**Kick-off: low-profile shelf-lifting mobile robot**

Our warehouse customers want goods brought to the picker. They need a driverless robot that drives under a table rack, lifts it and carries it. We plan 300 a year at a middle price.

**Load and racks**
- 600 kg, rack included. Its centre lies up to 600 mm above the floor and 100 mm off the rack's middle.
- The racks exist: 1,220 x 1,030 mm, 40 mm square legs, 295 mm clear underneath, two 40 mm cross rails 300 mm apart.
- Keep at least 20 mm free when passing underneath. Raise the feet at least 25 mm, within 3 s.
- Aisles are narrow, so the rack must keep its heading while the robot turns below it. The robot must also turn a full rack by 90 degrees within 3 s.

**Vehicle**
- At most 1,050 mm long and 750 mm wide, turning on the spot within a 1,100 mm circle. Own mass 130 kg.
- At least 1.7 m/s empty and 1.3 m/s loaded; stops within 1.5 m.
- Dry indoor concrete or resin floors, 5% ramps, 5 mm steps, 15 mm ground clearance. IP20.
- ISO 3691-4 applies. It must detect people ahead and behind, including a 200 mm test piece lying on the floor.

**Site**
- Code labels lie on the floor and under every rack; the robot reads both.
- Docks charge 48 V batteries through a two-pin plug that may arrive 10 mm off centre.
- One charge lasts an eight-hour shift: a quarter carrying, a quarter driving empty, half waiting.
- Fuses and battery must be reachable at any lift height.

**Making it**
We are a mid-sized machine builder. In house and nearby we have machining, sheet metal, welding, casting, plastics forming and moulding, coating, electronics assembly and the usual catalogue suppliers.

The designer's answer:

**What the rack leaves me**

The rack gives 295 mm. I set the lowered load face at 265, which leaves 30 free. A 60 mm stroke takes up those 30 and raises the feet another 30. Both cameras need the middle of the robot: one looks down at the floor codes, the other up at the rack. No column or shaft can stand there.

The body is 950 x 680 over its contact edges, with arched ends and round corners. The farthest point is 498 from the centre, so it turns in a 997 mm circle with the driven wheels on the middle axis.

**Keeping the driven wheels on the floor**

Two driven wheels and four castors on a rigid chassis would lose grip at the first dip. Sprung drive units are the usual cure. Even at the ramp limit set under the check, speeding up with a full rack takes 661 N of grip, or 112 kg on the driven wheels at a friction of 0.6. The whole robot weighs about 146 kg, so springs that strong would leave only 34 kg on its four castors when empty, and it would rock.

I split the chassis instead. A bogie carries both drives and the front castors. The main frame rests on it at two pins 205 ahead of the axle, and on the rear castors 335 behind it. About a quarter of a centred payload then reaches the driven wheels, whatever its weight. Both driven wheels in a 5 mm dip turn the hinge about 1.1 degrees; rubber buffers end the travel at 2.

The rear castors must stay down when braking. With the load 100 forward and, once lifted, 630 high, a 1 m/s² stop shifts the resultant by (630 - 80)/9.81 = 56 mm, and a 5% descent by 28 more. That makes 184 against the hinge's 205, before counting the frame's own weight.

The castors carry most of the load, so their scrub could make the driven wheels slip in a turn. I choose hard, crowned twin wheels of 60 Shore D with 22 mm trail.

**Wheel torque**

On a 5% ramp the slope takes 746 x 9.81 x 0.05 = 366 N, and rolling at 2% another 146 N. At a radius of 90 mm that is 23 N m a wheel. Accelerating at 0.5 m/s² on the ramp asks 40. A 750 W servo gives 2.4 x 16 x 0.95 = 36 N m continuously through a 16:1 planetary reducer. Its amplifier limits the peak to 60, which is 1.8 m/s² with a full rack, before rolling resistance. The reducer's own bearings take 8 kN, so the wheel needs no other support.

**Lifting 60 mm without using the middle**

Four trapezoidal screws would fit, but at 30% efficiency 6.3 kN at 30 mm/s asks 630 W, and they must be geared together. I use two cross shafts with four bell cranks, tied by two rods, and one crank. The front shaft turns on the tips of the chassis hinge pins.

At mid stroke the shafts need 6,300 x 0.07 = 441 N m. Through the 80 mm lever that is 5.5 kN in the rod, and 187 N m at the 34 mm crank. Bush friction brings it to about 207. A 400 W servo with a 256:1 reducer is good for 260. The crank turns 152 degrees and ends near dead centre both ways, so the rack starts and stops softly and the brake holds little.

Two hardened posts take the side forces. The lift frame is 15 mm aluminium with a milled seat for the slewing ring. Nothing is welded to it, so the seat stays flat.

**Holding the rack's heading**

Driving the plate from a central shaft would block the cameras. A slewing ring with 132 outer teeth leaves the centre open; a 22-tooth pinion and a 30:1 right-angle reducer make 180:1. The 400 W motor gives 1.27 x 180 x 0.88 = 200 N m. A full rack has about 600/12 x (1.22² + 1.03²) = 127 kg m², so 1.16 rad/s² takes 148 N m plus friction. No cable enters the plate, so it turns endlessly.

**Frame and covers at 300 a year**

A cast aluminium chassis would be lighter but needs patterns and ties up every change. I take laser-cut S355 plate: a 3 mm base, 8 mm walls and ribs of 4 and 6 mm, set by tenons in slots and welded. The hinge seats are bored after welding, because welding pulls them out of line. The pins are case-hardened 16MnCr5 in PTFE-lined bushes.

The covers are 3 mm vacuum-formed ABS, routed to shape. Forming tools pay at this volume; injection moulds of this size do not. Forming asks for draft: 3 degrees on the sides, 20 on the raised middle. The load plate is 10 mm aluminium with a rubber pad.

**Seeing low obstacles**

A safety scanner looks out over each end with its beam 195 high. That would barely meet a 200 mm test piece, so each one's mount stands on three jack screws and is set 0.75 degrees down: 175 high at 1.5 m. The rear field ends just 0.2 m past the edge, where the beam is still 191 high, so the rear one must tilt further; by how much has to be worked out. Contact edges back them up at both ends. Reverse is held to 0.3 m/s.

**Power and leads**

Electronics take 64 W, and driving adds 205 W loaded or 58 W empty. The shift averages 64 + 51 + 15 = 130 W, or 1,040 Wh. A 48 V, 24 Ah battery holds 1,152. Power is distributed at the rear, signals on a front tray. Long leads run in a trough over each wheel drive; those to the bogie and lift frame hang in slack loops. The dock's plug meets a funnel that takes 11 mm of offset.

**Building it and opening it again**

The low electronics go in first, then the lift motor and linkage. The bogie's beam and arms are laid in, the hinge pins pushed through the arms into the front shaft, and only then are the arms screwed to the beam. The lift frame comes down with the slewing ring and its drive already on it. Castors go on from below, drives from the sides.

Each end cover is held by four screws just outside the load plate's edge and slides off lengthwise; its leads end in one blind-mate plug. The fuses lie under the rear cover. Six more screws free the tail, and the battery slides out backward.

**Check against the brief**

- Payload 600 kg: to be tested as a whole. By calculation lift and turntable stay within their ratings, and so do the wheels: with the ramp limit below, 661/2 x 0.09 = 30 N m of 36.
- Passing under the rack: met, 30 mm free of 20 asked. Feet raised: not shown. 30 mm leave 5 over the 25 asked for the rack's sag and an off-centre load's tilt, to be measured. Lift time: met, about 2.2 s of 3 at 3,000 rpm.
- Heading kept: met, the plate counter-turns at up to 3,000/180 x 6 = 100 degrees a second. Quarter turn: met by calculation, 2.3 s of 3.
- Size: met, 950 x 680 of 1,050 x 750; circle 997 of 1,100. The flank edges below widen it: 656 over the tyres and about 25 a side make 706, of 750 allowed.
- Own mass: **missed**. About 146 kg against 130, the price of welded steel. Does the buyer accept that, plus the guards added below? If not, the frame must go to aluminium, which takes off about half of its 35 kg: barely enough, so the weights must be added up first.
- Speed: met on the level. The motors' rated 750/2.4 = 313 rad/s give 313/16 x 0.09 = 1.76 m/s, against 1.7 empty and 1.3 loaded. I set 1.5 loaded and 1.9 empty; the latter takes 8% more, which the supplier must confirm. Down a ramp it is **missed**: the limit below is 1 m/s. Does the buyer accept that?
- Stopping: braking takes 1.2 m, leaving 0.3 m for the scanner's response. To be tested.
- Ramp: torque met. Accelerating on it takes 366 + 146 + 746 x 0.5 = 885 N, a friction of 885/1,707 = 0.52 with the load centred. With the load toward the tail a driven wheel carries only about 65 kg, and that becomes 885/1,275 = 0.69, so the wheels may slip. On ramps, which its inertial sensor shows, the controller limits the robot, full or empty, to 0.2 m/s² speeding up, 661/1,275 = 0.52, and to 1 m/s and 0.5 m/s² braking downhill, (373 + 366 - 146)/1,275 = 0.47. Empty, it has only about 410 N on the driven wheels, from the drives' own 18 kg and 0.39 of some 60 kg on the hinge. A 1.5 m/s² stop asks (219 - 29)/410 = 0.46 on the level, but (219 + 72 - 29)/410 = 0.64 downhill; at 0.5 it is 116/410 = 0.28. To be tested. The controller isn't safety-rated, though, and the safety controller knows the speed but not the slope: at 1 m/s it would expect a loaded stop in 1/(2 x 1) = 0.5 m, where the ramp takes 1/(2 x 0.5) = 1 m. How it learns of a ramp, sets the longer scanner field and guards the 1 m/s has to be worked out.
- 5 mm steps: **missed** from a standstill. The two front castors, on 75 mm wheels, ask 0.58 of their load, 2 x 150 x 9.81 x 0.58 = 1,700 N, against 0.6 x 1,707 = 1,024 of grip. The robot must take a run-up, to be tested, or get larger castors. Backing over one with an off-centre load, I estimate 315 MPa at a screw hole in the bogie arm's nose. S355 would leave only 355/315 = 1.1, so the arms are of S690, 690/315 = 2.2. Fatigue at the hole has still to be worked out.
- Ground clearance of 15 mm: met, the wheels themselves aside: 19.5 mm under the castor forks, 21 under the bogie arms and 25 under the base.
- IP20: **missed**. A 12 mm test finger still reaches parts of the crank and pinion. Sheet guards must close the openings it passes through; their shape, clear of rod and leads, has to be worked out.
- ISO 3691-4: **missed** at the flanks and under the load plate. Detection ahead and behind is designed in, to be tested. The flanks between the contact edges are not sensed, and the gap under the load plate closes from 70 to 10 mm. Two more contact edges must close the flanks, outside the tyres, and the tail's two side screws must move out from behind them. A pressure-sensitive strip round the raised middle must stop the sinking plate and raise it again. How the edges are held and wired beside a tail that comes off, and how fast the plate may sink, has to be worked out.
- Floor and rack codes: one camera for each, but their focus, 72 mm above the floor and, with the lift down, at least 84 below the rack, has to be tested. Docking: met, 11 mm of 10 asked.
- Shift: **missed** as the battery ages. New, it gives up 90%, before lifts, turns and starts; at 80% capacity, the usual end of life, it holds 922 Wh of the 1,040. It must grow to 1,040/(0.8 x 48) = 27 Ah plus their share, still to be added up. Carrying without a pause lasts 4.3 hours.
- Service access: met at any lift height, but the load plate must stand lengthwise, in line with the body.
- Price: not costed; this must be done before release.

On a level floor the tightest margin is a turn on the spot with the load off on the diagonal. I estimate 170 N m needed against 181 of grip at a friction of 0.6, so this is the first thing to test.

The model that follows doesn't have the flank edges, the strip and the guards for crank and pinion yet. They hold up its release, and so do the costing, the battery's size, the 5 mm steps, the rear scanner's tilt, the fatigue sum for the arms, the safety controller's watch on ramps and the buyer's answer on the mass and the ramp speed.

design.py (build123d, millimetres) builds the pieces and their assembly, and ends with product, the parts list, where each made piece names the folder of its shop programs. Its other words: bodies: what moves as one, the first standing still; joins: how the copies of a body hold; joints: a tree, each at 0 in the pose drawn; stops: copies that meet at the end of a range; loops: pins that close a linkage; couples: gears, screws, belts and cables; rolls: how it runs on the floor; cables: drawn only; order: each copy with the way it comes from, and how far; show: about six seconds of the product at work; along: threaded on before the wire is fixed; carries: the load of its use; yearly: how many are made in a year; spec: the ratings, loads, sizes and flows of such a product; drives: what moves each axis; tools: tool points with their payload; unit: two parts of one bought reducer or screw. Part 1 of 4:

FILE: design.py
"""Low-profile shelf-lifting mobile robot, 600 kg class, with the table rack that it carries. The nose points to -y."""

import functools
import math

from build123d import *


# Skin
LENGTH, WIDTH, NOSE_R, CORNER_R = 950, 680, 690, 140  # over the contact edges
EDGE_Z, EDGE_H, EDGE_END, CARRIER = 46, 28, 200, (4, 18)
EDGE_SCREW_X, EDGE_SCREW_Y, EDGE_LEAD = 185, 255, (215, 12)
SKIRT_IN, SKIRT_T, SKIRT_TOP, SKIRT_END = 18, 2, 82, 102
SHELL_IN, SHELL_Z, BAND_Z, DECK_Z, SHOULDER_R, DRAFT = 12, 75, 106, 188, 14, 3
WALL, GLUE = 3, 0.2
EDGE_BREAK = 0.4  # on cut metal edges that a hand meets
FASCIA_Y, FASCIA_LAP, FASCIA_R = 345, 14, 10
ARCH_R, SHELL_END, WELL_R = 104, 44, 250  # the tyres rise 7 in their arches
HUMP, HUMP_Z, HUMP_DRAFT, HUMP_R, HUMP_FOOT_R, BRIM, OPENING_R = (620, 560, 350, 110), 242, 20, 12, 4, 30, 243
LAMP_X, LAMP_Y, LAMP_Z, LAMP_A, LAMP_L, LAMP_T = 232, 398, 159, 28, 154, 12
LAMP_PROUD, LAMP_LAP, LAMP_BACK, LAMP_FOOT, LAMP_SCREW = 0.6, 10, 16, (12, 3.5), 62
LAMP_SLOT, LAMP_SLOT_PATH = (32, LAMP_T + 0.7), [(-69, -11), (0, -23), (73, -13)]  # the slot ends in the arc of a disc cutter
LAMP_SILL = LAMP_Z - (LAMP_T + GLUE) / 2  # the guide is bonded to the slot's sill; the sheet's tolerance goes above it
FRONT_STOP, BUTTONS, STOP_D, BUTTON_D = (-125, 146), [(-10, 144), (55, 144), (100, 144)], 22, 19  # standard 22 and 19 mm panel holes
REAR_STOP, PANEL_Z, SOCKET_WINDOW, DISPLAY_X, DISPLAY_WINDOW = (-195, 130), 132, (80, 50), 97, (74, 38)
BREAKER_X, BREAKER_Z, BREAKER_WINDOW = 218, 128, (44, 26)
FRONT_HOLES, REAR_HOLES = [(FRONT_STOP, STOP_D + 0.5), *[(at, BUTTON_D + 0.5) for at in BUTTONS]], [(REAR_STOP, STOP_D + 0.5)]
REAR_WINDOWS, WINDOW_R = [((0, PANEL_Z), SOCKET_WINDOW), ((-DISPLAY_X, PANEL_Z), DISPLAY_WINDOW), ((BREAKER_X, BREAKER_Z), BREAKER_WINDOW)], 6
SCANNER, SCANNER_Y, SCANNER_WINDOW, SCAN_Z = 80, 389, 86, 195
SCANNER_H, SCANNER_BEAM, SCANNER_PITCH = 95, 67, 60
REAR_SCANNER, REAR_SCANNER_Y, REAR_SCANNER_H, REAR_SCANNER_BEAM, REAR_SCANNER_PITCH = (100, 100, 36), 400, 80, 50, (60, 20)
SENSOR_BASE, SENSOR_PITCH, SENSOR_FLANGE = 64, 52, 3

# Main frame
FLOOR_Z, BASE_T = 25, 3
BASE_Z = FLOOR_Z + BASE_T
WALL_X, WALL_T, WALL_END, WALL_Z, WALL_CREST, WALL_PEAK = 150, 8, 426, 118, 172, 200
WALL_OUT = WALL_X + WALL_T
MOTOR_WINDOW, BEAM_NOTCH, MOTOR_NOTCH, NOTCH_Z = (-56, 47, 37, 143), (-394, -276), (160, 256), 68
LEAD_HOLE, GROMMET = (-88, 102), (40, 34)
TENON, TENON_X, TENON_Y, SPINE_TENON = (30, 2.5), 100, (-300, 0, 250), 160  # every upright plate stands in slots of the base plate
BULKHEAD_Y, BULKHEAD_T, BULKHEAD_Z, BRIDGE, BRIDGE_WALL = 276, 4, 166, 70, 48  # the bulkhead's flange bridges the battery, and is welded to the walls for that length
TAIL_Y, TAIL_WALL_Z, TAIL_EAR, TAIL_TOP, TAIL_TENON, TAIL_SCREW_Z = 420, 130, 164, 148, 16, (90, 122)
BASE_TOOL_HOLES = [(0, -380), (0, 250), *[(x, y) for x in (-250, 250) for y in (-150, 150)]]  # where base plate and tail floor are screwed down to chamfer them
TAIL_TOOL_HOLES = [(x, TAIL_Y + 15) for x in (-100, 100)]
SKIRT_LUG, SKIRT_SCREW, SKIRT_SLOT = (24, 36), (150, 50), 4
RIB_Y, RIB_Z = 48, 90
SPINE_X, SPINE_T, SPINE_LOW, SPINE_TOP = 30, 15, 58, 156
STAND_X, STAND_Y, STAND_L, STAND_T, STAND_FLANGE, COVER_X, COVER_PITCH = 279, 178, 128, 4, 30, 303, 104  # a driver passes the top plate's edge to the covers' screws
COVER_HOLE, COVER_WASHER = 5.5, (12, 4.3, 1)  # the wide holes leave the covers room to grow when warm
CASTOR_X, CASTOR_Y, CASTOR_H, CASTOR_D, CASTOR_TRAIL, CASTOR_WELL = 230, 335, 100, 75, 22, 70
CASTOR_PLATE, CASTOR_PATTERN, CASTOR_HEAD, CASTOR_TREAD, CASTOR_CROWN, CASTOR_WEB = (110, 80, 5), (90, 60), 76, 30, 40, 10
SHELF_X, SHELF_Y, SHELF_IN, SHELF_T = 288, (262, 412), 26, 8
SHELF_Z = CASTOR_H + SHELF_T
WHEEL_WELL, ARM_WELL, CAMERA_WELL, BASE_WINDOW = (275, 78), (242, 54), (72, 64), (230, 90)

# Bogie and drive wheels
AXLE_Z, TYRE_W, RIM_D, RIM_BORE, RIM_LIP, RIM_WEB, RIM_DISH = 90, 45, 150, 136, (154, 3), 8, (118, 4)
TYRE_PRESS = 0.2
HINGE, HINGE_SWING = (-205, 80), 2  # the bogie and the lift's front cross shaft turn on the same two pins
HINGE_TUBE_L, STUB_WALL, HINGE_SCREW_X, HINGE_GROOVE = 44, 9, 190, (17, 6.5)
HINGE_RIB_X, HINGE_RIB_Y, HINGE_RIB_Z, HINGE_RIB_T, CHEEK_X, CHEEK_R = 226, -244, 88, 6, 212, 28
SKIRT_NOTCH = 30  # in the front skirt: for the reamer, and then the hinge pin
ARM_X, ARM_T, ARM_RING, ARM_BOSS, ARM_NOSE, ARM_SCREW_Y, ARM_RUN_OUT = 246, 12, 69, 31, 28, (-360, -338, -316), 9
ARM_MID = ARM_X + ARM_T / 2
BEAM_X, BEAM_W, BEAM_NECK = 287, 84, (270, 44)
BEAM_TOP = CASTOR_H + WALL_T
ARM_SEAT, ARM_TOOL_HOLES = (-CASTOR_Y - BEAM_W / 2 + 6, -CASTOR_Y + BEAM_W / 2 + 4), [(-264, 118), (-184, 118)]  # the ends of the milled face that lies on the beam; where the arm is screwed down to mill it
BUFFER_Y, BUFFER_D, BUFFER_H, BUFFER_PAD = (-358, 94), 25, 20, (108, 28, 8)
BUFFER_GAPS = [(abs(y - HINGE[0]) + BUFFER_D / 2) * math.tan(math.radians(HINGE_SWING)) for y in BUFFER_Y]
BEAM_NOTCH_Z, ARM_TAIL_Z = CASTOR_H - BUFFER_H - BUFFER_GAPS[0] - BUFFER_PAD[2], BASE_Z + BUFFER_PAD[2] + BUFFER_GAPS[1] + BUFFER_H
DRIVE_PILOT, DRIVE_FLANGE, DRIVE_PCD, DRIVE_ADAPTOR, DRIVE_RATIO = 106, (134, 10), 120, 26, 16
HUB_D, HUB_FACE, HUB_PILOT, HUB_PCD, WHEEL_BEARING, WHEEL_BEARING_Z = 104, 58, 50, 70, (75, 95, 10), (20, 38)

# Pins and bushes
PIN_D, RUN, PLAY, LEAD = 20, 0.04, 0.5, 0.5  # running clearance off the shaft, end play on each side, lead-in chamfer
BUSH_OD, BUSH_FLANGE, BUSH_WALL, BUSH_LONG, BUSH_SHORT = 23, 30, 1.5, 21.5, 11.5  # ISO 3547 flanged bushes
TUBE_D, TUBE_WALL, TUBE_SEAT, WELD_PLAY = 36, 7, 22, 0.3
PIVOT_FLANGE, PIVOT_T, PIVOT_L, PIVOT_PCD = 48, 5, 34, 36
RELIEF = (1.1, 0.3)  # width and depth of the run-out at a ground shoulder
SEAT_D, SEAT_L, PRESS, PIN_HEAD, PIN_TIP, CLIP_GROOVE, CLIP_T, LINK_WASHER = 18, 14, 0.04, (27, 3), 2, (19, 1.3), 1.2, (28, 2)  # for DIN 471 20 x 1.2 and DIN 988 20 x 28 x 2
ROD_SEAT, ROD_PRESS, ROD_HEAD, ROD_SINK = 22, 0.06, (25, 2), (26, 2.5)  # the crank rod's two pins: H7/x6, with a sunk head
STUB_END = ARM_MID - HINGE_TUBE_L / 2 - BUSH_WALL - PLAY
HINGE_PIN_X = 2 * ARM_MID - STUB_END
HINGE_PIN_L = HINGE_PIN_X - WALL_OUT + PIVOT_L

# Lift; heights are those of the lowered lift
STROKE, LIFTED = 60, 35
SHAFT_Y, SHAFT_Z = (HINGE[0], 92), HINGE[1]
LIFT_ARM, TIE_ARM, CRANK_R, ROD_L, LINK_L = 70, 80, 34, 128, 130
TIE_L = SHAFT_Y[1] - SHAFT_Y[0]
BELL_X, BELL_T, BELL_HUB, EYE_R, LINK_T, LINK_W, LUG_W, LUG_PITCH = 114, 15, 30, 18, 10, 20, 56, 30
LEVER_X, LEVER_T, CRANK_AT, CRANK_HUB, CRANK_SINK = 49, 20, (213, 110), 38, 8.5
LEVER_FLAT, BELL_FLAT = 1.2, 2.4  # depths of the stepped flat that sets lever and bell cranks on a cross shaft for welding
LIFT_REDUCER_D, LIFT_SPIGOT, LIFT_PCD, LIFT_REDUCER_L, LIFT_RATIO, SPINE_SINK = 115, 80, 100, 106, 256, 6
LIFT_FLANGE, LIFT_FLANGE_PCD, LIFT_PILOT = 72, 56, 25
FRAME_Z, FRAME_T, FRAME_R, FACED = 209, 15, 236, 1  # the slewing ring's two seats are milled that deep
FRAME_TOP = FRAME_Z + FRAME_T
RING_Z = FRAME_TOP - FACED
LUG_Z = SHAFT_Z - STROKE / 2 + LINK_L
LUG_Y = [y + math.sqrt(LIFT_ARM**2 - (STROKE / 2) ** 2) for y in SHAFT_Y]  # the links stand upright at both ends of the stroke
FRAME_WINDOWS = [(82, 35, 110, 40), (82, 215, 110, 40), (190, 72, 36, 52), (190, -28, 26, 52), (190, 182, 26, 52)]  # radius, start, arc, width
GUARD_T, GUARD_Z, GUARD_H, GUARD_GAP, GUARD_SCREWS = 1.5, 182, 64, 0.4, 6
POST_X, POST_Y, POST_L, POST_PILOT, POST_THREADS, STOP_WASHER = 186, 70, 149, 6, ((10, 18), (8, 16)), (32, 6)
POST_RUN, POST_FLOAT = 0.08, 1
STOP_RING = (30, 19, 6)  # the crank's dead centres lie 1.9 and 1.1 beyond the ends of the stroke, which the rubber rings take up
POST_Z = FRAME_Z + POST_PILOT - POST_L
BLOCK, BLOCK_THREAD = (45, 45, 68), 5.5
BLOCK_Z = FRAME_Z - STOP_RING[2] - BUSH_WALL - BLOCK[2]
SWITCH_PLATE, SWITCH_SCREW_Z, SWITCH_L, SWITCH_GAP = (22, 132, 4), (158, 177), 45, 1
SWITCH_Z = [POST_Z - STOP_WASHER[1] / 2 + lift for lift in (0, STROKE)]  # level with the middle of the stop washer's rim

# Turntable
MODULE, RING_TEETH, PINION_TEETH, BACKLASH, TOOTH_W, TURN_RATIO = 2.5, 132, 22, 0.2, 20, 30
RING_BORE, RING_RACE, RING_H, RING_STEP, RING_PCD, RING_SCREWS, RING_DOWEL = 236, 281, 26, 4, (256, 302), 8, 6
DOWEL_L, DOWEL_DEPTH, DOWEL_HOLE, DOWEL_SLOT = 16, 9, RING_DOWEL + 0.02, (RING_DOWEL + 2, RING_DOWEL + RUN)  # for ISO 2338 6 m6 x 16
RING_LAND, FRAME_SEAT, PLATE_SEAT = 320, (232, 284), (278, 320.2)
PINION_A, PINION_Z, PINION_W, PINION_HUB = -70, 227, 18, (36, 13)
PINION_DISTANCE = MODULE * (RING_TEETH + PINION_TEETH) / 2
TURN_FLANGE, TURN_SPIGOT, TURN_PCD, TURN_SHAFT, TURN_KEY, TURN_DROP, TURN_REACH = 62, 50, 70, 20, (6, 6, 28, 3.5, 2.8), 70, 38
PLATE, PLATE_T, PLATE_HOLE, PAD_T, PAD_IN, HOME_R = (850, 600, 560, 110), 10, 130, 3, 3, 82
CAMERA_WINDOW = (150, 3)
PLATE_Z = RING_Z + RING_STEP + RING_H - FACED

# Servo motors: face, spigot, shaft, lengths of stator, brake and encoder
SERVO_750, SERVO_400 = (80, 70, 19, 95, 35, 30), (60, 50, 14, 74, 30, 18)

# Electrics
TRAY, TRAY_Y, TRAY_T, TRAY_SCREW_Y = (360, 162), -337, 3, (-410, -246)
TRAY_Z = WALL_Z + TRAY_T
LEVEL_T, LEVEL_GAP, JACK_L = 4, 3, 8  # each scanner stands on three jack screws, with a screw beside each that pulls it down; drawn level, with 2 of travel each way
FRONT_LEVELS, FRONT_JACKS = [[(-x, -25), (-x, 25), (x, 0)] for x in (47, 56)]  # from the scanner's axis
REAR_LEVELS, REAR_JACKS = [(-20, 330), (20, 330), (0, 301)], [(-31, 330), (31, 330), (0, 291)]
LEVEL_RIM, HANGER_W, HANGER_Y = 7, 80, (284, REAR_SCANNER_Y - REAR_SCANNER[1] / 2)
BRACKET_T, BRACKET_H, BRACKET_FOOT, BRACKET_WEB, BRACKET_SCREW, LENS_D = 3, 46, 24, 39, (20, 55), 44
BATTERY, BATTERY_PORT_Z = (294, 139, 130), 119
BATTERY_Y = BULKHEAD_Y + BATTERY[1] / 2
HANDLE, HANDLE_T, HANDLE_Z, HANDLE_ROOM = (110, 30, 16), 6, 56, 6
BATTERY_PADS, BATTERY_PAD = (220, 60), (50, 20, TAIL_Y - BULKHEAD_Y - BATTERY[1])  # foam of 8 mm, squeezed to this
AMPLIFIER, AMPLIFIER_X, AMPLIFIER_Y = (34, 120, 88), (220, 258), 190
CHOPPER, CHOPPER_AT = (44, 60, 80), (122, 228)
CONTROLLER, CONTROLLER_AT = (132, 90, 40), (110, -315)
SAFETY, SAFETY_AT = (90, 90, 38), (-130, -315)
RADIO, RADIO_AT = (64, 50, 22), (0, -294)
CONVERTER, CONVERTER_AT = (60, 100, 30), Location((70, -286), 90)
CONTACTOR, CONTACTOR_AT = (42, 56, 38), Location((-242, 286), 90)
BREAKER, BREAKER_IN, BREAKER_LEVER = (47, 64, 38), 21, (8, 14, 10)
COVER_SOCKET, COVER_PLUG, COVER_TONGUE = (28, 44, 14), (40, 44, DECK_Z - 2 * WALL - GLUE - BULKHEAD_Z), (10, 34, 7)
SOCKET_POST = BULKHEAD_Z - TRAY_Z
FRONT_SOCKET_AT, REAR_SOCKET_AT = Location((-98, -376), 90), Location((-98, 332), -90)
EAR, EAR_T, PLUG = 11, 3, (11, 8)  # mounting ears and mated plugs of the cased units
BUTTON_DEPTH, STOP_DEPTH = 14, 30
SPEAKER, SPEAKER_PITCH, SPEAKER_HOLE, SPEAKER_AT = 52, 42, 46, (-70, -408)
SOCKET_SIZE, SOCKET_MOUTH, SOCKET_FUNNEL, SOCKET_PITCH, DISPLAY_PITCH = (76, 46, 28), (48, 22), (11, 13), 84, 88
BOARD_T, BOARD_R, STANDOFF_H, STANDOFF_AF, STANDOFF_THREAD, STANDOFF_STUD = 1.6, 2, 10, 5.5, 6, 4
POWER_BOARD, POWER_HOLES, POWER_AT = (112, 96), (102, 86), Location((224, 312), 0)
POWER_SOCKETS = {"plus": (0, 13), "minus": (-44, 20), "right wheel": (-39, -28), "chopper": (-17, -28), "lift": (0, -28), "turntable": (17, -28), "left wheel": (39, -28),
                 "feed": (-38, 40), "converter": (-25, 40), "precharge": (36, 39)}
LARGE_PEGS, SMALL_PEGS, FUSE_Y = (21.46, 1.85), (12.34, -3.01), -7  # spacing and offset of the pegs of Mini-Fit Sr and Mega-Fit headers
LIGHT_CONTROL, LIGHT_CONTROL_HOLES, LIGHT_CONTROL_AT = (66, 104), (56, 94), Location((-70, -290), -90)
LIGHT_SOCKETS = {"supply": (0, 44), "controller": (24, 28), "safety": (-24, 30), "front": (-24, 8), "rear": (-24, -12), "speaker": (24, -30)}
HEADER_H = {"plus": 6, "minus": 6, "right wheel": 17, "chopper": 17, "lift": 17, "turntable": 17, "left wheel": 17, "feed": 12, "converter": 12, "supply": 12, "safety": 12}  # where a lead leaves the taller headers
LIGHT_BOARD, LIGHT_PLUG = (136, 14), (-51, 0)
CABLE_SHELF_X, CABLE_SHELF_Y, CABLE_SHELF_W, CABLE_SHELF_Z, CABLE_SHELF_LIP, CABLE_SHELF_T, CABLE_SHELF_PITCH = (146, 166, 242), -10, 80, 144, 20, 2, 50

# Rack, platform and load
RACK_W, RACK_L, RACK_TUBE, RACK_WALL, RACK_CLEAR, RACK_DECK_T = 1214, 1024, 40, 2, 295, 2
RACK_Z = PLATE_Z + PLATE_T + PAD_T + LIFTED
BEARER_Y = 150
GUSSET_T, GUSSET_W, GUSSET_LIP, GUSSET_DROP = 3, 76, 7, 52
PLATFORM_X, PLATFORM_W, PLATFORM_H, PLATFORM_T = 37, 775, 145, 30
CARTON, CARTON_X, CARD_T = (360, 242, 217), 11, 3

# Screws: clearance holes of ISO 273, and head diameter, head height and key of each standard
CLEAR = {3: 3.4, 4: 4.5, 5: 5.5, 6: 6.6, 8: 9, 10: 11}
PITCH = {3: 0.5, 4: 0.7, 5: 0.8, 6: 1, 8: 1.25, 10: 1.5}
ISO4762 = {3: (5.5, 3, 2.5), 4: (7, 4, 3), 5: (8.5, 5, 4), 6: (10, 6, 5), 8: (13, 8, 6), 10: (16, 10, 8)}
ISO7380 = {3: (5.7, 1.65, 2), 4: (7.6, 2.2, 2.5), 5: (9.5, 2.75, 3), 6: (10.5, 3.3, 4)}
ISO10642 = {4: (8.96, 2.48, 2.5), 5: (11.2, 3.1, 3), 6: (13.44, 3.72, 4), 8: (17.92, 4.96, 5)}

LOW = (Align.CENTER, Align.CENTER, Align.MIN)
HIGH = (Align.CENTER, Align.CENTER, Align.MAX)
SIDES, ENDS = (1, -1), (0, 180)  # +x then -x; nose then tail


def polar(radius, angle, about=(0, 0)):
    return about[0] + radius * math.cos(math.radians(angle)), about[1] + radius * math.sin(math.radians(angle))


def circle_of(diameter, count, start=0):
    return [polar(diameter / 2, start + k * 360 / count) for k in range(count)]


def corners(dx, dy, about=(0, 0)):
    return [(about[0] + a * dx / 2, about[1] + b * dy / 2) for a in SIDES for b in SIDES]


def ear_holes(size, about=(0, 0)):
    """Where the screws of a cased unit go: one in each ear, two if the unit is wide."""
    across = [0] if size[0] < 70 else [s * (size[0] / 2 - 30) for s in SIDES]
    return [(about[0] + x, about[1] + s * (size[1] + EAR) / 2) for x in across for s in SIDES]


def spots(place, holes):
    """Where the holes of a placed unit lie in x and y."""
    return [tuple((place * Pos(*hole)).position)[:2] for hole in holes]


def bearing_to(a, b):
    return math.degrees(math.atan2(b[1] - a[1], b[0] - a[0]))


def linkage(lift):
    """Angles of the lifting arms and of the crank at that lift, from +y toward +z."""
    arm = math.degrees(math.asin((lift - STROKE / 2) / LIFT_ARM))
    for _ in range(4):  # the links lean a little in mid stroke
        lean = SHAFT_Y[0] + polar(LIFT_ARM, arm)[0] - LUG_Y[0]
        arm = math.degrees(math.asin((LUG_Z + lift - math.sqrt(LINK_L**2 - lean**2) - SHAFT_Z) / LIFT_ARM))
    tip = polar(TIE_ARM, arm + 90, (SHAFT_Y[1], SHAFT_Z))
    span = math.dist(tip, CRANK_AT)
    return arm, bearing_to(CRANK_AT, tip) - math.degrees(math.acos((span**2 + CRANK_R**2 - ROD_L**2) / (2 * span * CRANK_R)))


def upright(x, at=(0, 0), turn=0, way=1):
    """A place across the robot: the piece's z runs along way * x, its x lies at turn from +y toward +z."""
    return Location(Plane((x, *at), x_dir=(0, *polar(1, turn)), z_dir=(way, 0, 0)))


def skin_inset(z, depth=0):
    """How far the shell, or a face that deep under it, lies inside the contact edges at height z."""
    return SHELL_IN + depth + (z - SHELL_Z) * math.tan(math.radians(DRAFT))


def on_nose(x, z, inset, lean=0):
    """A place on the nose's arc, its z pointing outward."""
    angle = math.degrees(math.asin(x / (NOSE_R - inset)))
    return Pos(0, NOSE_R - LENGTH / 2, z) * Rot(0, 0, angle) * Pos(0, inset - NOSE_R, 0) * Rot(90 - lean, 0, 0)


def on_fascia(x, z):
    return on_nose(x, z, skin_inset(z, WALL + GLUE), DRAFT)


ARM_A, CRANK_A = linkage(LIFTED)
BODY = (LENGTH, WIDTH, NOSE_R, CORNER_R)
PINION_AT = polar(PINION_DISTANCE, PINION_A)
LAMP_AT = Pos(LAMP_X, -LAMP_Y, 0) * Rot(0, 0, LAMP_A)
EDGE_SCREWS = [on_nose(s * EDGE_SCREW_X, EDGE_Z, SKIRT_IN) for s in SIDES] + [upright(s * (WIDTH / 2 - SKIRT_IN), (-EDGE_SCREW_Y, EDGE_Z), way=s) for s in SIDES]
PIVOT_HOLES = circle_of(PIVOT_PCD, 3, 30)
BRACKET_SCREWS = [(s * BRACKET_SCREW[0], BRACKET_SCREW[1]) for s in SIDES]
WALL_MID = WALL_X + WALL_T / 2
TRAY_SCREWS = [(s * WALL_MID, y) for s in SIDES for y in TRAY_SCREW_Y]
CABLE_SHELF_SCREW_Y = [CABLE_SHELF_Y + s * CABLE_SHELF_PITCH / 2 for s in SIDES]
CABLE_SHELF_SCREWS = [(s * WALL_MID, y) for s in SIDES for y in CABLE_SHELF_SCREW_Y]
TRAY_UNITS = ear_holes(CONTROLLER, CONTROLLER_AT) + ear_holes(SAFETY, SAFETY_AT) + ear_holes(RADIO, RADIO_AT)
SCANNER_HOLES, REAR_SCANNER_HOLES = corners(SCANNER_PITCH, SCANNER_PITCH), corners(*REAR_SCANNER_PITCH, (0, REAR_SCANNER[2] / 2))
HANGER_Z, HANGER_TOP = BULKHEAD_Z + LEVEL_GAP, SCAN_Z + REAR_SCANNER_BEAM
AMPLIFIERS = [(s * x, AMPLIFIER_Y) for s in SIDES for x in AMPLIFIER_X]
BASE_UNITS = spots(CONVERTER_AT, ear_holes(CONVERTER)) + corners(SPEAKER_PITCH, SPEAKER_PITCH, SPEAKER_AT) + ear_holes(CHOPPER, CHOPPER_AT) + [hole for at in AMPLIFIERS for hole in ear_holes(AMPLIFIER, at)]
BREAKER_AT = Rot(0, 0, 180) * on_nose(BREAKER_X, 0, BREAKER_IN, 90) * Pos(0, BREAKER_LEVER[0] + 2 + BREAKER[0] / 2, 0) * Rot(0, 0, 90)
SHELF_UNITS = spots(CONTACTOR_AT, ear_holes(CONTACTOR)) + spots(BREAKER_AT, ear_holes(BREAKER))
POWER_POSTS, LIGHT_POSTS, SOCKET_POSTS = spots(POWER_AT, corners(*POWER_HOLES)), spots(LIGHT_CONTROL_AT, corners(*LIGHT_CONTROL_HOLES)), spots(FRONT_SOCKET_AT, ear_holes(COVER_SOCKET))
TRAY_TAPS = {3: TRAY_UNITS + SOCKET_POSTS, 4: [(x, y - SCANNER_Y) for x, y in FRONT_LEVELS]}
BRIDGE_TAPS = {3: spots(REAR_SOCKET_AT, ear_holes(COVER_SOCKET)), 4: REAR_LEVELS}
BUFFER_TAP = Location((BUFFER_Y[1], ARM_TAIL_Z, ARM_T / 2), (90, 0, 0))
ARM_SCREWS = [Location((y, BEAM_TOP + ARM_NOSE, ARM_T / 2), (-90, 0, 0)) for y in ARM_SCREW_Y]
BASE_TAPS = BASE_UNITS + [(x, -y) for x, y in BRACKET_SCREWS] + LIGHT_POSTS
SHELF_TAPS = {8: corners(*CASTOR_PATTERN, (CASTOR_X, CASTOR_Y)), 4: [(-x, y) for x, y in SHELF_UNITS], 3: POWER_POSTS}
WALL_TAPS = [Location((y, z, WALL_T / 2), (-90, 0, 0)) for ys, z in ((TRAY_SCREW_Y, WALL_Z), (CABLE_SHELF_SCREW_Y, WALL_CREST)) for y in ys]
WALL_TAPS += [Location((TAIL_Y, z, WALL_T / 2), (0, 90, 0)) for z in TAIL_SCREW_Z]
TAIL_HOLES, TAIL_TENON_Z = [(s * WALL_MID, z) for s in SIDES for z in TAIL_SCREW_Z], sum(TAIL_SCREW_Z) / 2
STAND_H, STAND_TAPS = DECK_Z - WALL - BASE_Z, [(s * COVER_PITCH / 2, COVER_X - STAND_X) for s in SIDES]
PANEL_TAPS = [(x + s * pitch / 2, PANEL_Z) for x, pitch in ((0, SOCKET_PITCH), (DISPLAY_X, DISPLAY_PITCH)) for s in SIDES]
CASTOR_HOLES, SENSOR_HOLES = corners(*CASTOR_PATTERN), corners(SENSOR_PITCH, SENSOR_PITCH)
ARM_HOLES = [(s * ARM_MID, y) for s in SIDES for y in ARM_SCREW_Y]
BEAM_TAPS = {8: [(s * CASTOR_X + x, y - CASTOR_Y) for s in SIDES for x, y in CASTOR_HOLES], 6: ARM_HOLES + [(s * WALL_MID, BUFFER_Y[0]) for s in SIDES]}
DRIVE_HOLES, HUB_HOLES, LIFT_HOLES, TURN_HOLES = circle_of(DRIVE_PCD, 8, 22.5), circle_of(HUB_PCD, 8), circle_of(LIFT_PCD, 4, 45), circle_of(TURN_PCD, 4, 45)
FLANGE_HOLES = circle_of(LIFT_FLANGE_PCD, 8)
CRANK_HOLES = FLANGE_HOLES[1:]  # the crank pin stands over the eighth
LUG_TAPS = [Location((s * LUG_PITCH / 2, FRAME_Z - LUG_Z, BELL_T / 2), (-90, 0, 0)) for s in SIDES]
LUG_HOLES = [(s * (BELL_X + BELL_T / 2), y + t * LUG_PITCH / 2) for y in LUG_Y for s in SIDES for t in SIDES]
CAMERA_TAPS = [Location((*at, 0), (180, 0, 0)) for at in SENSOR_HOLES]
INNER_RING_HOLES, OUTER_RING_HOLES = [circle_of(pcd, RING_SCREWS) for pcd in RING_PCD]
POSTS = [(s * POST_X, POST_Y) for s in SIDES]
SHELL_HOLES = [(s * COVER_X, -STAND_Y + t * COVER_PITCH / 2) for s in SIDES for t in SIDES]
COVER_HOLES = corners(2 * COVER_X, 2 * STAND_Y - COVER_PITCH)
GUARD_ANGLES = [(k + 0.5) * 360 / GUARD_SCREWS for k in range(GUARD_SCREWS)]
GUARD_TAPS = [Rot(0, 0, a) * Location((FRAME_R, 0, FRAME_T / 2), (0, 90, 0)) for a in GUARD_ANGLES]
BLOCK_TAPS = [Location((0, BLOCK[1] / 2, z - BLOCK_Z), (-90, 0, 0)) for z in SWITCH_SCREW_Z]
LAMP_TAPS = [Location((s * LAMP_SCREW, LAMP_BACK + LAMP_FOOT[1], 0), (-90, 0, 0)) for s in SIDES]
DOWEL_A = 180 / RING_SCREWS
RING_DOWELS = circle_of(RING_PCD[0], 2, DOWEL_A)


# ---------------------------------------------------------------- shapes that several pieces share


def plan_arcs(sizes, inset):
    """Half width, y of the corners' centres, half angle of the nose, and the two radii of a plan outline."""
    length, width, nose, corner = sizes
    angle = math.degrees(math.asin((width / 2 - corner) / (nose - corner)))
    return width / 2 - inset, length / 2 - nose + polar(nose - corner, angle)[0], angle, nose - inset, corner - inset


def plan(sizes, inset=0):
    """A plan outline with straight sides, arched ends and round corners, moved in by inset."""
    x, y, angle, nose, corner = plan_arcs(sizes, inset)
    tx, ty = polar(corner, 90 - angle, (x - corner, y))
    with BuildSketch() as outline:
        with BuildLine():
            for s in SIDES:
                Line((s * x, -s * y), (s * x, s * y))
                RadiusArc((s * x, s * y), (s * tx, s * ty), -corner)
                RadiusArc((s * tx, s * ty), (-s * tx, s * ty), -nose)
                RadiusArc((-s * tx, s * ty), (-s * x, s * y), -corner)
        make_face()
    return outline.sketch


def tapered(a, ra, b, rb):
    """Two circles and the straight flanks between them."""
    along, flank = bearing_to(a, b), math.degrees(math.acos((ra - rb) / math.dist(a, b)))
    with BuildSketch() as outline:
        with BuildLine():
            Line(polar(ra, along - flank, a), polar(rb, along - flank, b))
            CenterArc(b, rb, along - flank, 2 * flank)
            Line(polar(rb, along + flank, b), polar(ra, along + flank, a))
            CenterArc(a, ra, along + flank, 360 - 2 * flank)
        make_face()
    return outline.sketch


def tenons(places, z):
    """They hang from a plate's lower edge, which lies at the height z."""
    with BuildSketch() as row:
        with Locations(*[(at, z) for at in places]):
            Rectangle(*TENON, align=(Align.CENTER, Align.MAX))
    return row.sketch


def turned(points):
    """A solid of revolution about z from (diameter, z) points."""
    with BuildPart() as solid:
        with BuildSketch(Plane.XZ):
            Polygon(*[(d / 2, z) for d, z in points], align=None)
        revolve(axis=Axis.Z)
    return solid.part


def folded(points, thickness, width):
    """A strip along x, bent through (y, z) points of its middle with an inner radius of one thickness."""
    with BuildPart() as strip:
        with BuildSketch(Plane.YZ):
            with BuildLine() as middle:
                FilletPolyline(*points, radius=1.5 * thickness)
                offset(amount=thickness / 2, side=Side.BOTH)
            make_face()
            for end, last in ((points[0], points[1]), (points[-1], points[-2])):
                with Locations(Location((*end, 0), (0, 0, bearing_to(last, end)))):
                    Rectangle(thickness, 2 * thickness, align=(Align.MIN, Align.CENTER), mode=Mode.SUBTRACT)
        extrude(amount=width / 2, both=True)
    return strip.part


def teeth(count, backlash, start=0):
    """Involute teeth of 20 degrees; the first is centred at the angle start."""
    pitch = MODULE * count / 2
    base, root, tip = pitch * math.cos(math.radians(20)), pitch - 1.25 * MODULE, pitch + MODULE

    def involute(r):
        pressure = math.acos(min(base / r, 1))
        return math.tan(pressure) - pressure

    def half(r):
        return math.degrees((math.pi * MODULE / 2 - backlash) / (2 * pitch) + involute(pitch) - involute(r))

    foot = max(base, root)
    with BuildSketch() as wheel:
        with BuildLine():
            for k in range(count):
                at = start + k * 360 / count
                for s in SIDES:
                    ThreePointArc(*[polar(r, at + s * half(r)) for r in (foot, pitch, tip)])
                    if foot > root:
                        Line(polar(root, at + s * half(foot)), polar(foot, at + s * half(foot)))
                Line(polar(tip, at - half(tip)), polar(tip, at + half(tip)))
                Line(polar(root, at + half(foot)), polar(root, at + 360 / count - half(foot)))
        make_face()
    return wheel.sketch


# ---------------------------------------------------------------- covers


@functools.cache
def hull(depth, low=SHELL_Z):
    """The body as one solid, that deep under the paint, from the height low up to the deck."""
    with BuildPart() as body:
        extrude(Pos(0, 0, low) * plan(BODY, skin_inset(low, depth)), amount=DECK_Z - depth - low, taper=DRAFT)
        fillet(body.edges().group_by(Axis.Z)[-1], SHOULDER_R - depth)
    return body.part


@functools.cache
def hump(depth):
    """The raised middle on a slab, as one solid, that deep under its top."""
    foot = DECK_Z + WALL - depth
    with BuildPart() as body:
        with Locations((0, 0, foot)):
            Box(HUMP[1] + 4 * BRIM, HUMP[0] + 4 * BRIM, 10, align=HIGH)
        extrude(Pos(0, 0, foot) * plan(HUMP, depth * math.tan(math.radians(45 - HUMP_DRAFT / 2))), amount=HUMP_Z - DECK_Z - WALL, taper=HUMP_DRAFT)
        fillet(body.edges().group_by(Axis.Z)[-1], HUMP_R - depth)
        slab = body.faces().filter_by(Plane.XY).sort_by(Axis.Z)[1]
        fillet(slab.inner_wires()[0].edges(), HUMP_FOOT_R + depth)
        with BuildSketch(Plane.YZ):  # a hood over each tyre
            with Locations((0, AXLE_Z)):
                Circle(ARCH_R + WALL - depth)
            with Locations((0, foot - 1)):
                Rectangle(2 * ARCH_R, ARCH_R, align=(Align.CENTER, Align.MIN), mode=Mode.INTERSECT)
        extrude(amount=HUMP[1] / 2 + 2 * BRIM, both=True)
    return body.part


def scanner_slot(scanner_y):
    """A scanner's window in the deck. It is open toward the middle, so that the cover slides off lengthwise"""
    with BuildSketch(Plane.XY.offset(DECK_Z)) as slot:
        RectangleRounded(SCANNER_WINDOW, scanner_y + SCANNER_WINDOW / 2, WINDOW_R, align=(Align.CENTER, Align.MAX))
    return slot.sketch


def make_shell():
    with BuildPart() as shell:
        add(hull(0))
        add(hull(WALL, FLOOR_Z), mode=Mode.SUBTRACT)
        split(bisect_by=Plane.XZ.offset(SHELL_END), keep=Keep.TOP)
        with BuildSketch(Plane.YZ):  # opening for the fascia
            with Locations((-FASCIA_Y, BAND_Z)):
                RectangleRounded(LENGTH / 4, DECK_Z, FASCIA_R, align=(Align.MAX, Align.MIN))
        extrude(amount=WIDTH / 2, both=True, mode=Mode.SUBTRACT)
        with BuildSketch(Plane.YZ):  # wheel arches
            SlotCenterToCenter(2 * AXLE_Z, 2 * ARCH_R, rotation=90)
        extrude(amount=WIDTH / 2, both=True, mode=Mode.SUBTRACT)
        extrude(scanner_slot(SCANNER_Y), amount=-SHOULDER_R, mode=Mode.SUBTRACT)
        with Locations((0, 0, DECK_Z)):
            Hole(WELL_R, 2 * WALL)
            with Locations(*SHELL_HOLES):
                Hole(COVER_HOLE / 2, 2 * WALL)
    return shell.part


def lamp_slot_path(side):
    points = [(LAMP_AT * Pos(at)).position for at in LAMP_SLOT_PATH]
    return Edge.make_three_point_arc(*[(side * p.X, p.Y) for p in points])


def fascia(scanner_y, round_holes, windows):
    """The black end cap that is bonded into a shell, with its scanner window and light slots."""
    with BuildPart() as cap:
        add(hull(WALL + GLUE, BAND_Z - FASCIA_LAP))
        add(hull(2 * WALL + GLUE, FLOOR_Z), mode=Mode.SUBTRACT)
        split(bisect_by=Plane.XZ.offset(FASCIA_Y - FASCIA_LAP), keep=Keep.TOP)
        extrude(scanner_slot(scanner_y), amount=-SHOULDER_R, mode=Mode.SUBTRACT)
        for s in SIDES:
            with BuildSketch(Plane.XY.offset(LAMP_SILL)):
                SlotArc(lamp_slot_path(s), LAMP_SLOT[0])
            extrude(amount=LAMP_SLOT[1], mode=Mode.SUBTRACT)
        for (x, z), d in round_holes:
            with Locations(on_fascia(x, z)):
                Cylinder(d / 2, 4 * WALL, mode=Mode.SUBTRACT)
        for at, size in windows:
            with BuildSketch(Plane.XZ.offset(LENGTH / 2)):
                with Locations(at):
                    RectangleRounded(*size, WINDOW_R)
            extrude(amount=-CORNER_R / 2, mode=Mode.SUBTRACT)
    return cap.part


def make_front_fascia():
    return fascia(SCANNER_Y, FRONT_HOLES, [])


def make_rear_fascia():
    return fascia(REAR_SCANNER_Y, REAR_HOLES, REAR_WINDOWS)


def make_top_cover():
    with BuildPart() as cover:
        add(hump(0))
        add(hump(WALL), mode=Mode.SUBTRACT)
        extrude(Pos(0, 0, FLOOR_Z) * plan(HUMP, -BRIM), amount=2 * HUMP_Z, mode=Mode.INTERSECT)
        Hole(OPENING_R, 2 * HUMP_Z)
        with Locations(*COVER_HOLES):
            Hole(COVER_HOLE / 2, 2 * HUMP_Z)
    return cover.part


def make_light_guide():
    """Its tongue fills the slot in the fascia, its shoulders are bonded behind it, and its two feet carry the light board."""
    with BuildPart() as guide:
        with BuildSketch(Plane.XY.offset(-LAMP_T / 2)):
            for width, inset in ((LAMP_L, skin_inset(LAMP_Z, WALL + GLUE) - LAMP_PROUD), (LAMP_L + 2 * LAMP_LAP, skin_inset(LAMP_Z + LAMP_T / 2, 2 * WALL + 1.5 * GLUE))):
                with BuildSketch():
                    with Locations((0, LAMP_BACK)):
                        Rectangle(width, 3 * LAMP_BACK, align=(Align.CENTER, Align.MAX))
                    add(LAMP_AT.inverse() * plan(BODY, inset), mode=Mode.INTERSECT)
            with Locations(*[(s * LAMP_SCREW, LAMP_BACK) for s in SIDES]):
                Rectangle(*LAMP_FOOT, align=(Align.CENTER, Align.MIN))
        extrude(amount=LAMP_T)
        with Locations(*LAMP_TAPS):
            add(tapped(3, 8), mode=Mode.SUBTRACT)
    return guide.part


def tapped(d, depth):
    """A blind tapped hole down from z = 0, with the tap drill's hole three pitches deeper."""
    core, deep = round(d - PITCH[d], 1), depth + 3 * PITCH[d]
    return turned([(0, 0), (0, -deep - 0.3 * core), (core, -deep), (core, -depth), (d, -depth), (d, 0)])


def hinge_notch():
    with BuildSketch() as notch:
        with Locations((HINGE[0], HINGE[1] + SKIRT_NOTCH / 2)):
            SlotCenterToCenter(SKIRT_NOTCH, SKIRT_NOTCH, rotation=90)
    return notch.sketch


def skirt_slot():
    with BuildSketch() as slot:
        with Locations((-SKIRT_SCREW[0], SKIRT_SCREW[1])):
            SlotCenterToCenter(SKIRT_SLOT, CLEAR[5])
    return slot.sketch


def skirt(opening):
    """A rolled band round one end; the opening, drawn in the robot's y and z, goes through both its sides."""
    with BuildPart() as band:
        with BuildSketch(Plane.XY.offset(FLOOR_Z)):
            add(plan(BODY, SKIRT_IN))
            add(plan(BODY, SKIRT_IN + SKIRT_T), mode=Mode.SUBTRACT)
        extrude(amount=SKIRT_TOP - FLOOR_Z)
        split(bisect_by=Plane.XZ.offset(SKIRT_END), keep=Keep.TOP)
        chamfer([edge for edge in band.edges() if edge.length > 2 * SKIRT_T and edge.center().Z < SHELL_Z], EDGE_BREAK)  # the upper rim lies behind the shell
        with Locations(*EDGE_SCREWS):
            Cylinder(CLEAR[4] / 2, 4 * SKIRT_T, mode=Mode.SUBTRACT)
        with Locations(upright(WIDTH / 2 - SKIRT_IN, (-EDGE_LEAD[0], EDGE_Z))):  # the contact edge's lead
            Cylinder(EDGE_LEAD[1] / 2, 4 * SKIRT_T, mode=Mode.SUBTRACT)
        extrude(Plane.YZ * opening, amount=WIDTH / 2, both=True, mode=Mode.SUBTRACT)
    return band.part


def make_skirt():
    return skirt(hinge_notch())


def make_tail_skirt():
    return skirt(skirt_slot())


def edge_band(outer, height):
    with BuildPart() as band:
        with BuildSketch(Plane.XY.offset(EDGE_Z - height / 2)):
            add(plan(BODY, outer))
            add(plan(BODY, SKIRT_IN), mode=Mode.SUBTRACT)
        extrude(amount=height)
    return band.part


def make_edge_carrier():
    with BuildPart() as carrier:
        add(edge_band(SKIRT_IN - CARRIER[0], CARRIER[1]))
        split(bisect_by=Plane.XZ.offset(EDGE_END + 4), keep=Keep.TOP)
        with Locations(*EDGE_SCREWS):
            Cylinder(2, 4 * CARRIER[0], mode=Mode.SUBTRACT)
    return carrier.part


def make_contact_edge():
    with BuildPart() as edge:
        extrude(Pos(0, 0, EDGE_Z - EDGE_H / 2) * plan(BODY), amount=EDGE_H)
        fillet(edge.edges().group_by(Axis.Z)[-1], 9)
        fillet(edge.edges().group_by(Axis.Z)[0], 5)
        extrude(plan(BODY, SKIRT_IN - GLUE), amount=SKIRT_TOP, mode=Mode.SUBTRACT)
        split(bisect_by=Plane.XZ.offset(EDGE_END), keep=Keep.TOP)
        with BuildPart(mode=Mode.SUBTRACT):
            add(edge_band(SKIRT_IN - CARRIER[0], CARRIER[1]))
            split(bisect_by=Plane.XZ.offset(EDGE_END + 4), keep=Keep.TOP)
    return edge.part


# ---------------------------------------------------------------- main frame and bogie


def tool_hole():
    """Through a floor plate, countersunk on the underside."""
    return turned([(0, 0), (CLEAR[5] + 2 * EDGE_BREAK, 0), (CLEAR[5], EDGE_BREAK), (CLEAR[5], BASE_T), (0, BASE_T)])


def make_base_plate():
    with BuildPart() as plate:
        with BuildSketch() as outline:
            add(plan(BODY, SKIRT_IN + SKIRT_T + GLUE))
            for x, y in (WHEEL_WELL, ARM_WELL):
                with Locations(*[(s * WIDTH / 2, 0) for s in SIDES]):
                    RectangleRounded(WIDTH - 2 * x, 2 * y, 8, mode=Mode.SUBTRACT)
            fillet([v for v in outline.vertices() if abs(v.Y) < SKIRT_END and abs(v.X) > COVER_X], 4)  # the corners that stand in the wheel arches
            with Locations(*corners(2 * CASTOR_X, 2 * CASTOR_Y)):
                Circle(CASTOR_WELL, mode=Mode.SUBTRACT)
                RectangleRounded(CASTOR_PLATE[0] + 3, CASTOR_PLATE[1] + 3, 8, mode=Mode.SUBTRACT)  # a castor is changed from below
            with Locations(*corners(2 * CASTOR_X + CASTOR_WELL, 2 * CASTOR_Y + CASTOR_WELL)):  # the wells are open to the corners
                Rectangle(2 * CASTOR_WELL, 2 * CASTOR_WELL, mode=Mode.SUBTRACT)
            with Locations((0, TAIL_Y - WELD_PLAY)):  # the tail brings its own floor
                Rectangle(WIDTH, CORNER_R, align=(Align.CENTER, Align.MIN), mode=Mode.SUBTRACT)
            RectangleRounded(*CAMERA_WELL, 10, mode=Mode.SUBTRACT)
            with Locations((0, BATTERY_Y)):  # closed by the battery
                RectangleRounded(*BASE_WINDOW, 20, mode=Mode.SUBTRACT)
            with Locations(*POSTS):  # a key reaches the stop screws through these
                Circle(8, mode=Mode.SUBTRACT)
            with Locations(SPEAKER_AT):
                with Locations((0, 0), *circle_of(SPEAKER_HOLE * 0.6, 6)):
                    Circle(4.5, mode=Mode.SUBTRACT)
            for thickness, places in ((WALL_T, [(s * x, y) for s in SIDES for x, y in [*[(WALL_MID, y) for y in TENON_Y], (CHEEK_X + WALL_T / 2, HINGE[0])]]),
                                      (SPINE_T, [(SPINE_X + SPINE_T / 2, SPINE_TENON)]), (STAND_T, corners(2 * STAND_X + STAND_T, 2 * STAND_Y))):
                with Locations(*places):
                    Rectangle(thickness + WELD_PLAY, TENON[0] + WELD_PLAY, mode=Mode.SUBTRACT)
            for y, thickness in ((HINGE_RIB_Y, HINGE_RIB_T), (RIB_Y + BULKHEAD_T, BULKHEAD_T), (BULKHEAD_Y, BULKHEAD_T)):
                with Locations(*[(s * TENON_X, y - thickness / 2) for s in SIDES]):
                    Rectangle(TENON[0] + WELD_PLAY, thickness + WELD_PLAY, mode=Mode.SUBTRACT)
        extrude(amount=BASE_T)
        chamfer(plate.edges().filter_by(Plane.XY), EDGE_BREAK)  # this also leads the tenons in
        with Locations(*BASE_TOOL_HOLES):
            add(tool_hole(), mode=Mode.SUBTRACT)
        with Locations(*BASE_TAPS):
            Hole(1.5)
    return plate.part

def make_side_wall():
    """Drawn in the robot's y and z. It straddles the hinge rib, carries a hinge stub, the rear cross shaft and a guide block, and ends in a tenon for the tail plate."""
    y0, y1, z0, z1 = MOTOR_WINDOW
    shoulder = BULKHEAD_Y + BRIDGE_WALL
    top = [(TAIL_Y, TAIL_WALL_Z), (shoulder + 4, TAIL_WALL_Z), (shoulder, BULKHEAD_Z), (MOTOR_NOTCH[1] + 10, BULKHEAD_Z), (MOTOR_NOTCH[1], NOTCH_Z), (MOTOR_NOTCH[0], NOTCH_Z),
           (POST_Y + 30, WALL_PEAK), (POST_Y - 30, WALL_PEAK), (POST_Y - 34, WALL_CREST), (y0 - 50, WALL_CREST), (y0 - 110, WALL_Z),
           (BEAM_NOTCH[1], WALL_Z), (BEAM_NOTCH[1], BEAM_NOTCH_Z), (BEAM_NOTCH[0], BEAM_NOTCH_Z), (BEAM_NOTCH[0], WALL_Z), (-WALL_END, WALL_Z)]
    with BuildPart() as wall:
        with BuildSketch() as outline:
            Polygon((-WALL_END, BASE_Z), (TAIL_Y, BASE_Z), *top, align=None)
            fillet(outline.vertices().filter_by_position(Axis.Y, BASE_Z + 1, WALL_PEAK), 4)
            add(tenons(TENON_Y, BASE_Z))
            with Locations((TAIL_Y, TAIL_TENON_Z)):
                Trapezoid(TAIL_TENON, BULKHEAD_T, 76, rotation=-90, align=(Align.CENTER, Align.MIN))
            with Locations((y0, z0)):
                RectangleRounded(y1 - y0, z1 - z0, 12, align=Align.MIN, mode=Mode.SUBTRACT)
            with Locations((HINGE_RIB_Y - HINGE_RIB_T / 2, HINGE_RIB_Z + WELD_PLAY / 2)):
                Rectangle(HINGE_RIB_T + WELD_PLAY, HINGE_RIB_Z, align=(Align.CENTER, Align.MAX), mode=Mode.SUBTRACT)
            with Locations(HINGE):
                Circle((TUBE_D + WELD_PLAY) / 2, mode=Mode.SUBTRACT)
            with Locations(LEAD_HOLE):
                Circle(GROMMET[0] / 2, mode=Mode.SUBTRACT)
            with Locations((BATTERY_Y, 58)):
                SlotOverall(100, 26, mode=Mode.SUBTRACT)
        extrude(amount=WALL_T)
        with Locations((SHAFT_Y[1], SHAFT_Z)):
            Hole(PIN_D / 2)
            with Locations(*PIVOT_HOLES):
                Hole(2.5)
        with Locations(*WALL_TAPS):
            add(tapped(4, 10), mode=Mode.SUBTRACT)
    return wall.part


def make_hinge_rib():
    """Runs through both walls to the cheeks, just ahead of the bell cranks, and takes the hinge stubs' overhang across the robot."""
    with BuildPart() as rib:
        with BuildSketch():
            Rectangle(2 * HINGE_RIB_X, HINGE_RIB_Z - BASE_Z, align=(Align.CENTER, Align.MIN))
            add(tenons([s * TENON_X for s in SIDES], 0))
            with Locations(*[(k * TENON_X * 0.9, (HINGE_RIB_Z - BASE_Z) / 2 - 4) for k in (-1, 0, 1)]):
                SlotOverall(70, 26, mode=Mode.SUBTRACT)
        extrude(amount=HINGE_RIB_T)
    return rib.part


def make_hinge_cheek():
    """Drawn in the robot's y and z. It stands against the hinge rib, and props a hinge stub close to the bogie arm."""
    with BuildPart() as cheek:
        with BuildSketch():
            Polygon((HINGE_RIB_Y, BASE_Z), (HINGE[0] + CHEEK_R, BASE_Z), (HINGE[0] + CHEEK_R, HINGE[1]), polar(CHEEK_R, 135, HINGE), (HINGE_RIB_Y, HINGE_RIB_Z), align=None)
            with Locations(HINGE):
                Circle(CHEEK_R)
            add(tenons([HINGE[0]], BASE_Z))
        extrude(amount=WALL_T)
        with Locations(HINGE):
            Hole((TUBE_D + WELD_PLAY) / 2)
    return cheek.part


def make_hinge_stub():
    """Its z is the robot's x. A set screw holds the hinge pin in its reamed bore."""
    with BuildPart() as stub:
        add(turned([(PIN_D, WALL_X), (TUBE_D, WALL_X), (TUBE_D, STUB_END), (PIN_D + 2 * LEAD, STUB_END), (PIN_D, STUB_END - LEAD)]))
        with Locations(Location((TUBE_D / 2, 0, HINGE_SCREW_X), (0, 90, 0))):
            Hole(3, TUBE_D / 2)
    return stub.part


def make_hinge_tube():
    """Welded into a bogie arm. Its two bushes take the drive wheel's overhang between them."""
    end = HINGE_TUBE_L / 2
    upper = [(BUSH_OD, end - LEAD), (BUSH_OD + 2 * LEAD, end), (TUBE_D, end)]
    return turned([(d, -z) for d, z in upper] + upper[::-1])


def make_buffer_pad():
    with BuildPart() as pad:
        Box(*BUFFER_PAD, align=LOW)
    return pad.part


def bulkhead_web():
    with BuildSketch() as web:
        with Locations((0, BASE_Z)):
            Rectangle(2 * WALL_X, BULKHEAD_Z - 2 * BULKHEAD_T - BASE_Z, align=(Align.CENTER, Align.MIN))
        add(tenons([s * TENON_X for s in SIDES], BASE_Z))
        with Locations(*[(s * WALL_X * 0.6, 68) for s in SIDES]):
            RectangleRounded(56, 44, 12, mode=Mode.SUBTRACT)
    return web.sketch


def make_bulkhead():
    """The battery is pushed against it, under its flange, which carries the rear scanner and the rear cover's socket."""
    web, middle = BULKHEAD_Y - BULKHEAD_T / 2, BULKHEAD_Z - BULKHEAD_T / 2
    with BuildPart() as bulkhead:
        extrude(Plane.XZ.offset(-BULKHEAD_Y) * bulkhead_web(), amount=BULKHEAD_T)
        add(folded([(web, WALL_Z), (web, middle), (BULKHEAD_Y + BRIDGE, middle)], BULKHEAD_T, 2 * WALL_X))
        for d, holes in BRIDGE_TAPS.items():
            with Locations(*[(x, y, BULKHEAD_Z) for x, y in holes]):
                Hole(d / 2, BULKHEAD_T + 1)
    return bulkhead.part


def make_tail_plate():
    """Drawn in the robot's x and z. It shuts the battery's bay and carries the charging socket and the display; the walls' tenons lead the rear castors' leverage into it."""
    with BuildPart() as plate:
        with BuildSketch() as outline:
            with Locations((0, BASE_Z)):
                Rectangle(2 * TAIL_EAR, TAIL_WALL_Z - BASE_Z, align=(Align.CENTER, Align.MIN))
                Rectangle(2 * WALL_X, TAIL_TOP - BASE_Z, align=(Align.CENTER, Align.MIN))
            fillet(outline.vertices().filter_by_position(Axis.Y, BASE_Z + 1, TAIL_TOP), 4)
            with Locations((0, HANDLE_Z)):
                RectangleRounded(HANDLE[0] + 2 * HANDLE_ROOM, HANDLE[2] + 2 * HANDLE_ROOM, HANDLE_ROOM, mode=Mode.SUBTRACT)
            with Locations(*[(s * WALL_MID, TAIL_TENON_Z) for s in SIDES]):
                Rectangle(WALL_T + WELD_PLAY, TAIL_TENON + WELD_PLAY, mode=Mode.SUBTRACT)
        extrude(amount=BULKHEAD_T)
        with Locations(*TAIL_HOLES):
            Hole(CLEAR[5] / 2)
        with Locations(*PANEL_TAPS):
            Hole(1.5)
    return plate.part


def make_tail_floor():
    """Welded to the tail plate and the tail skirt; the three come off as one, with the contact edge."""
    with BuildPart() as floor:
        with BuildSketch():
            with Locations((0, TAIL_Y)):
                Rectangle(2 * TAIL_EAR, CORNER_R, align=(Align.CENTER, Align.MIN))
            add(plan(BODY, SKIRT_IN + SKIRT_T + GLUE), mode=Mode.INTERSECT)
        extrude(amount=BASE_T)
        chamfer(floor.edges().filter_by(Plane.XY), EDGE_BREAK)
        with Locations(*TAIL_TOOL_HOLES):
            add(tool_hole(), mode=Mode.SUBTRACT)
    return floor.part


def make_skirt_lug():
    """Drawn in the robot's y and z. It stands on the base plate's edge and takes one side of the tail skirt."""
    with BuildPart() as lug:
        with BuildSketch() as outline:
            with Locations((SKIRT_SCREW[0], BASE_Z)):
                Rectangle(*SKIRT_LUG, align=(Align.CENTER, Align.MIN))
            fillet(outline.vertices().group_by(Axis.Y)[-1], 4)
        extrude(amount=WALL_T)
        with Locations(SKIRT_SCREW):
            Hole(2.5)
    return lug.part


def make_cross_rib():
    with BuildPart() as rib:
        with BuildSketch():
            Rectangle(2 * WALL_X, RIB_Z - BASE_Z, align=(Align.CENTER, Align.MIN))
            add(tenons([s * TENON_X for s in SIDES], 0))
            with Locations(*[(s * WALL_X * 0.62, (RIB_Z - BASE_Z) / 2) for s in SIDES]):
                SlotOverall(60, 26, mode=Mode.SUBTRACT)
        extrude(amount=BULKHEAD_T)
    return rib.part


def make_spine():
    """Holds the lift reducer, and leads the rod's force into the base plate, the cross rib and the bulkhead; the rod stands off it, so it is thick."""
    y0, y1 = RIB_Y + BULKHEAD_T, BULKHEAD_Y - BULKHEAD_T
    with BuildPart() as spine:
        with BuildSketch() as outline:
            Polygon((y0, BASE_Z), (y1, BASE_Z), (y1, SPINE_TOP - 12), (y1 - 12, SPINE_TOP), (CRANK_AT[0] - 54, SPINE_TOP), (SHAFT_Y[1] + 26, SPINE_LOW), (y0, SPINE_LOW), align=None)
            fillet(outline.vertices().filter_by_position(Axis.X, y0 + 1, CRANK_AT[0]), 12)
            with Locations(CRANK_AT):
                Circle(LIFT_REDUCER_D / 2)
            add(tenons([SPINE_TENON], BASE_Z))
        extrude(amount=SPINE_T)
        with Locations((*CRANK_AT, SPINE_T)):
            Hole((LIFT_SPIGOT + WELD_PLAY) / 2)  # with room for the welds' pull
            with Locations(*LIFT_HOLES):
                CounterBoreHole(CLEAR[8] / 2, 7, SPINE_SINK)
    return spine.part


def make_castor_shelf():
    """Drawn as it lies on the left, welded to the wall; the right one is turned over. The castor is screwed to it from below."""
    with BuildPart() as shelf:
        with BuildSketch():
            with Locations((WALL_OUT, SHELF_Y[0])):
                Rectangle(SHELF_X - WALL_OUT, SHELF_Y[1] - SHELF_Y[0], align=Align.MIN)
            add(plan(BODY, SHELF_IN), mode=Mode.INTERSECT)
        extrude(amount=SHELF_T)
        for d, holes in SHELF_TAPS.items():
            with Locations(*holes):
                Hole(d / 2)
    return shelf.part


def stand_window():
    with BuildSketch() as window:
        with Locations((0, 10)):
            RectangleRounded(STAND_L - 28, STAND_H - 38, 10, align=(Align.CENTER, Align.MIN))
    return window.sketch


def make_cover_stand():
    """Stands on z = 0 with its web at y = 0; the shell is screwed to its flange."""
    middle = STAND_H - STAND_T / 2
    with BuildPart() as stand:
        add(folded([(STAND_T / 2, 0), (STAND_T / 2, middle), (STAND_FLANGE, middle)], STAND_T, STAND_L))
        extrude(Plane.XZ * stand_window(), amount=-STAND_T, mode=Mode.SUBTRACT)
        extrude(Plane.XZ * tenons([0], 0), amount=-STAND_T)
        with Locations(*[(x, y, STAND_H) for x, y in STAND_TAPS]):
            Hole(2, STAND_T + 1)
    return stand.part


def bogie_arm_outline(stock=0):
    """In the robot's y and z, with that much stock on the nose's seat."""
    (tip, heel), crown = ARM_SEAT, BEAM_TOP + ARM_NOSE
    with BuildSketch() as outline:
        Polygon((BUFFER_Y[1] + 13, ARM_TAIL_Z), (BUFFER_Y[1] + 13, ARM_TAIL_Z + 22), (ARM_RING - 20, AXLE_Z + 34), (heel + 10, crown + 6), (ARM_SCREW_Y[-1] + 10, crown), (tip, crown), (tip, BEAM_TOP - stock), (heel, BEAM_TOP - stock),
                (heel, BEAM_TOP - 2), polar(ARM_BOSS - 2, 235, HINGE), polar(ARM_BOSS - 2, 275, HINGE), (0, ARM_TAIL_Z), align=None)
        with Locations((0, AXLE_Z)):
            Circle(ARM_RING)
        with Locations(HINGE):
            Circle(ARM_BOSS)
        with Locations((-122, 93)):
            SlotOverall(92, 36, mode=Mode.SUBTRACT)
        with Locations((heel, BEAM_TOP - ARM_RUN_OUT)):
            Circle(ARM_RUN_OUT, mode=Mode.SUBTRACT)
    return outline.sketch
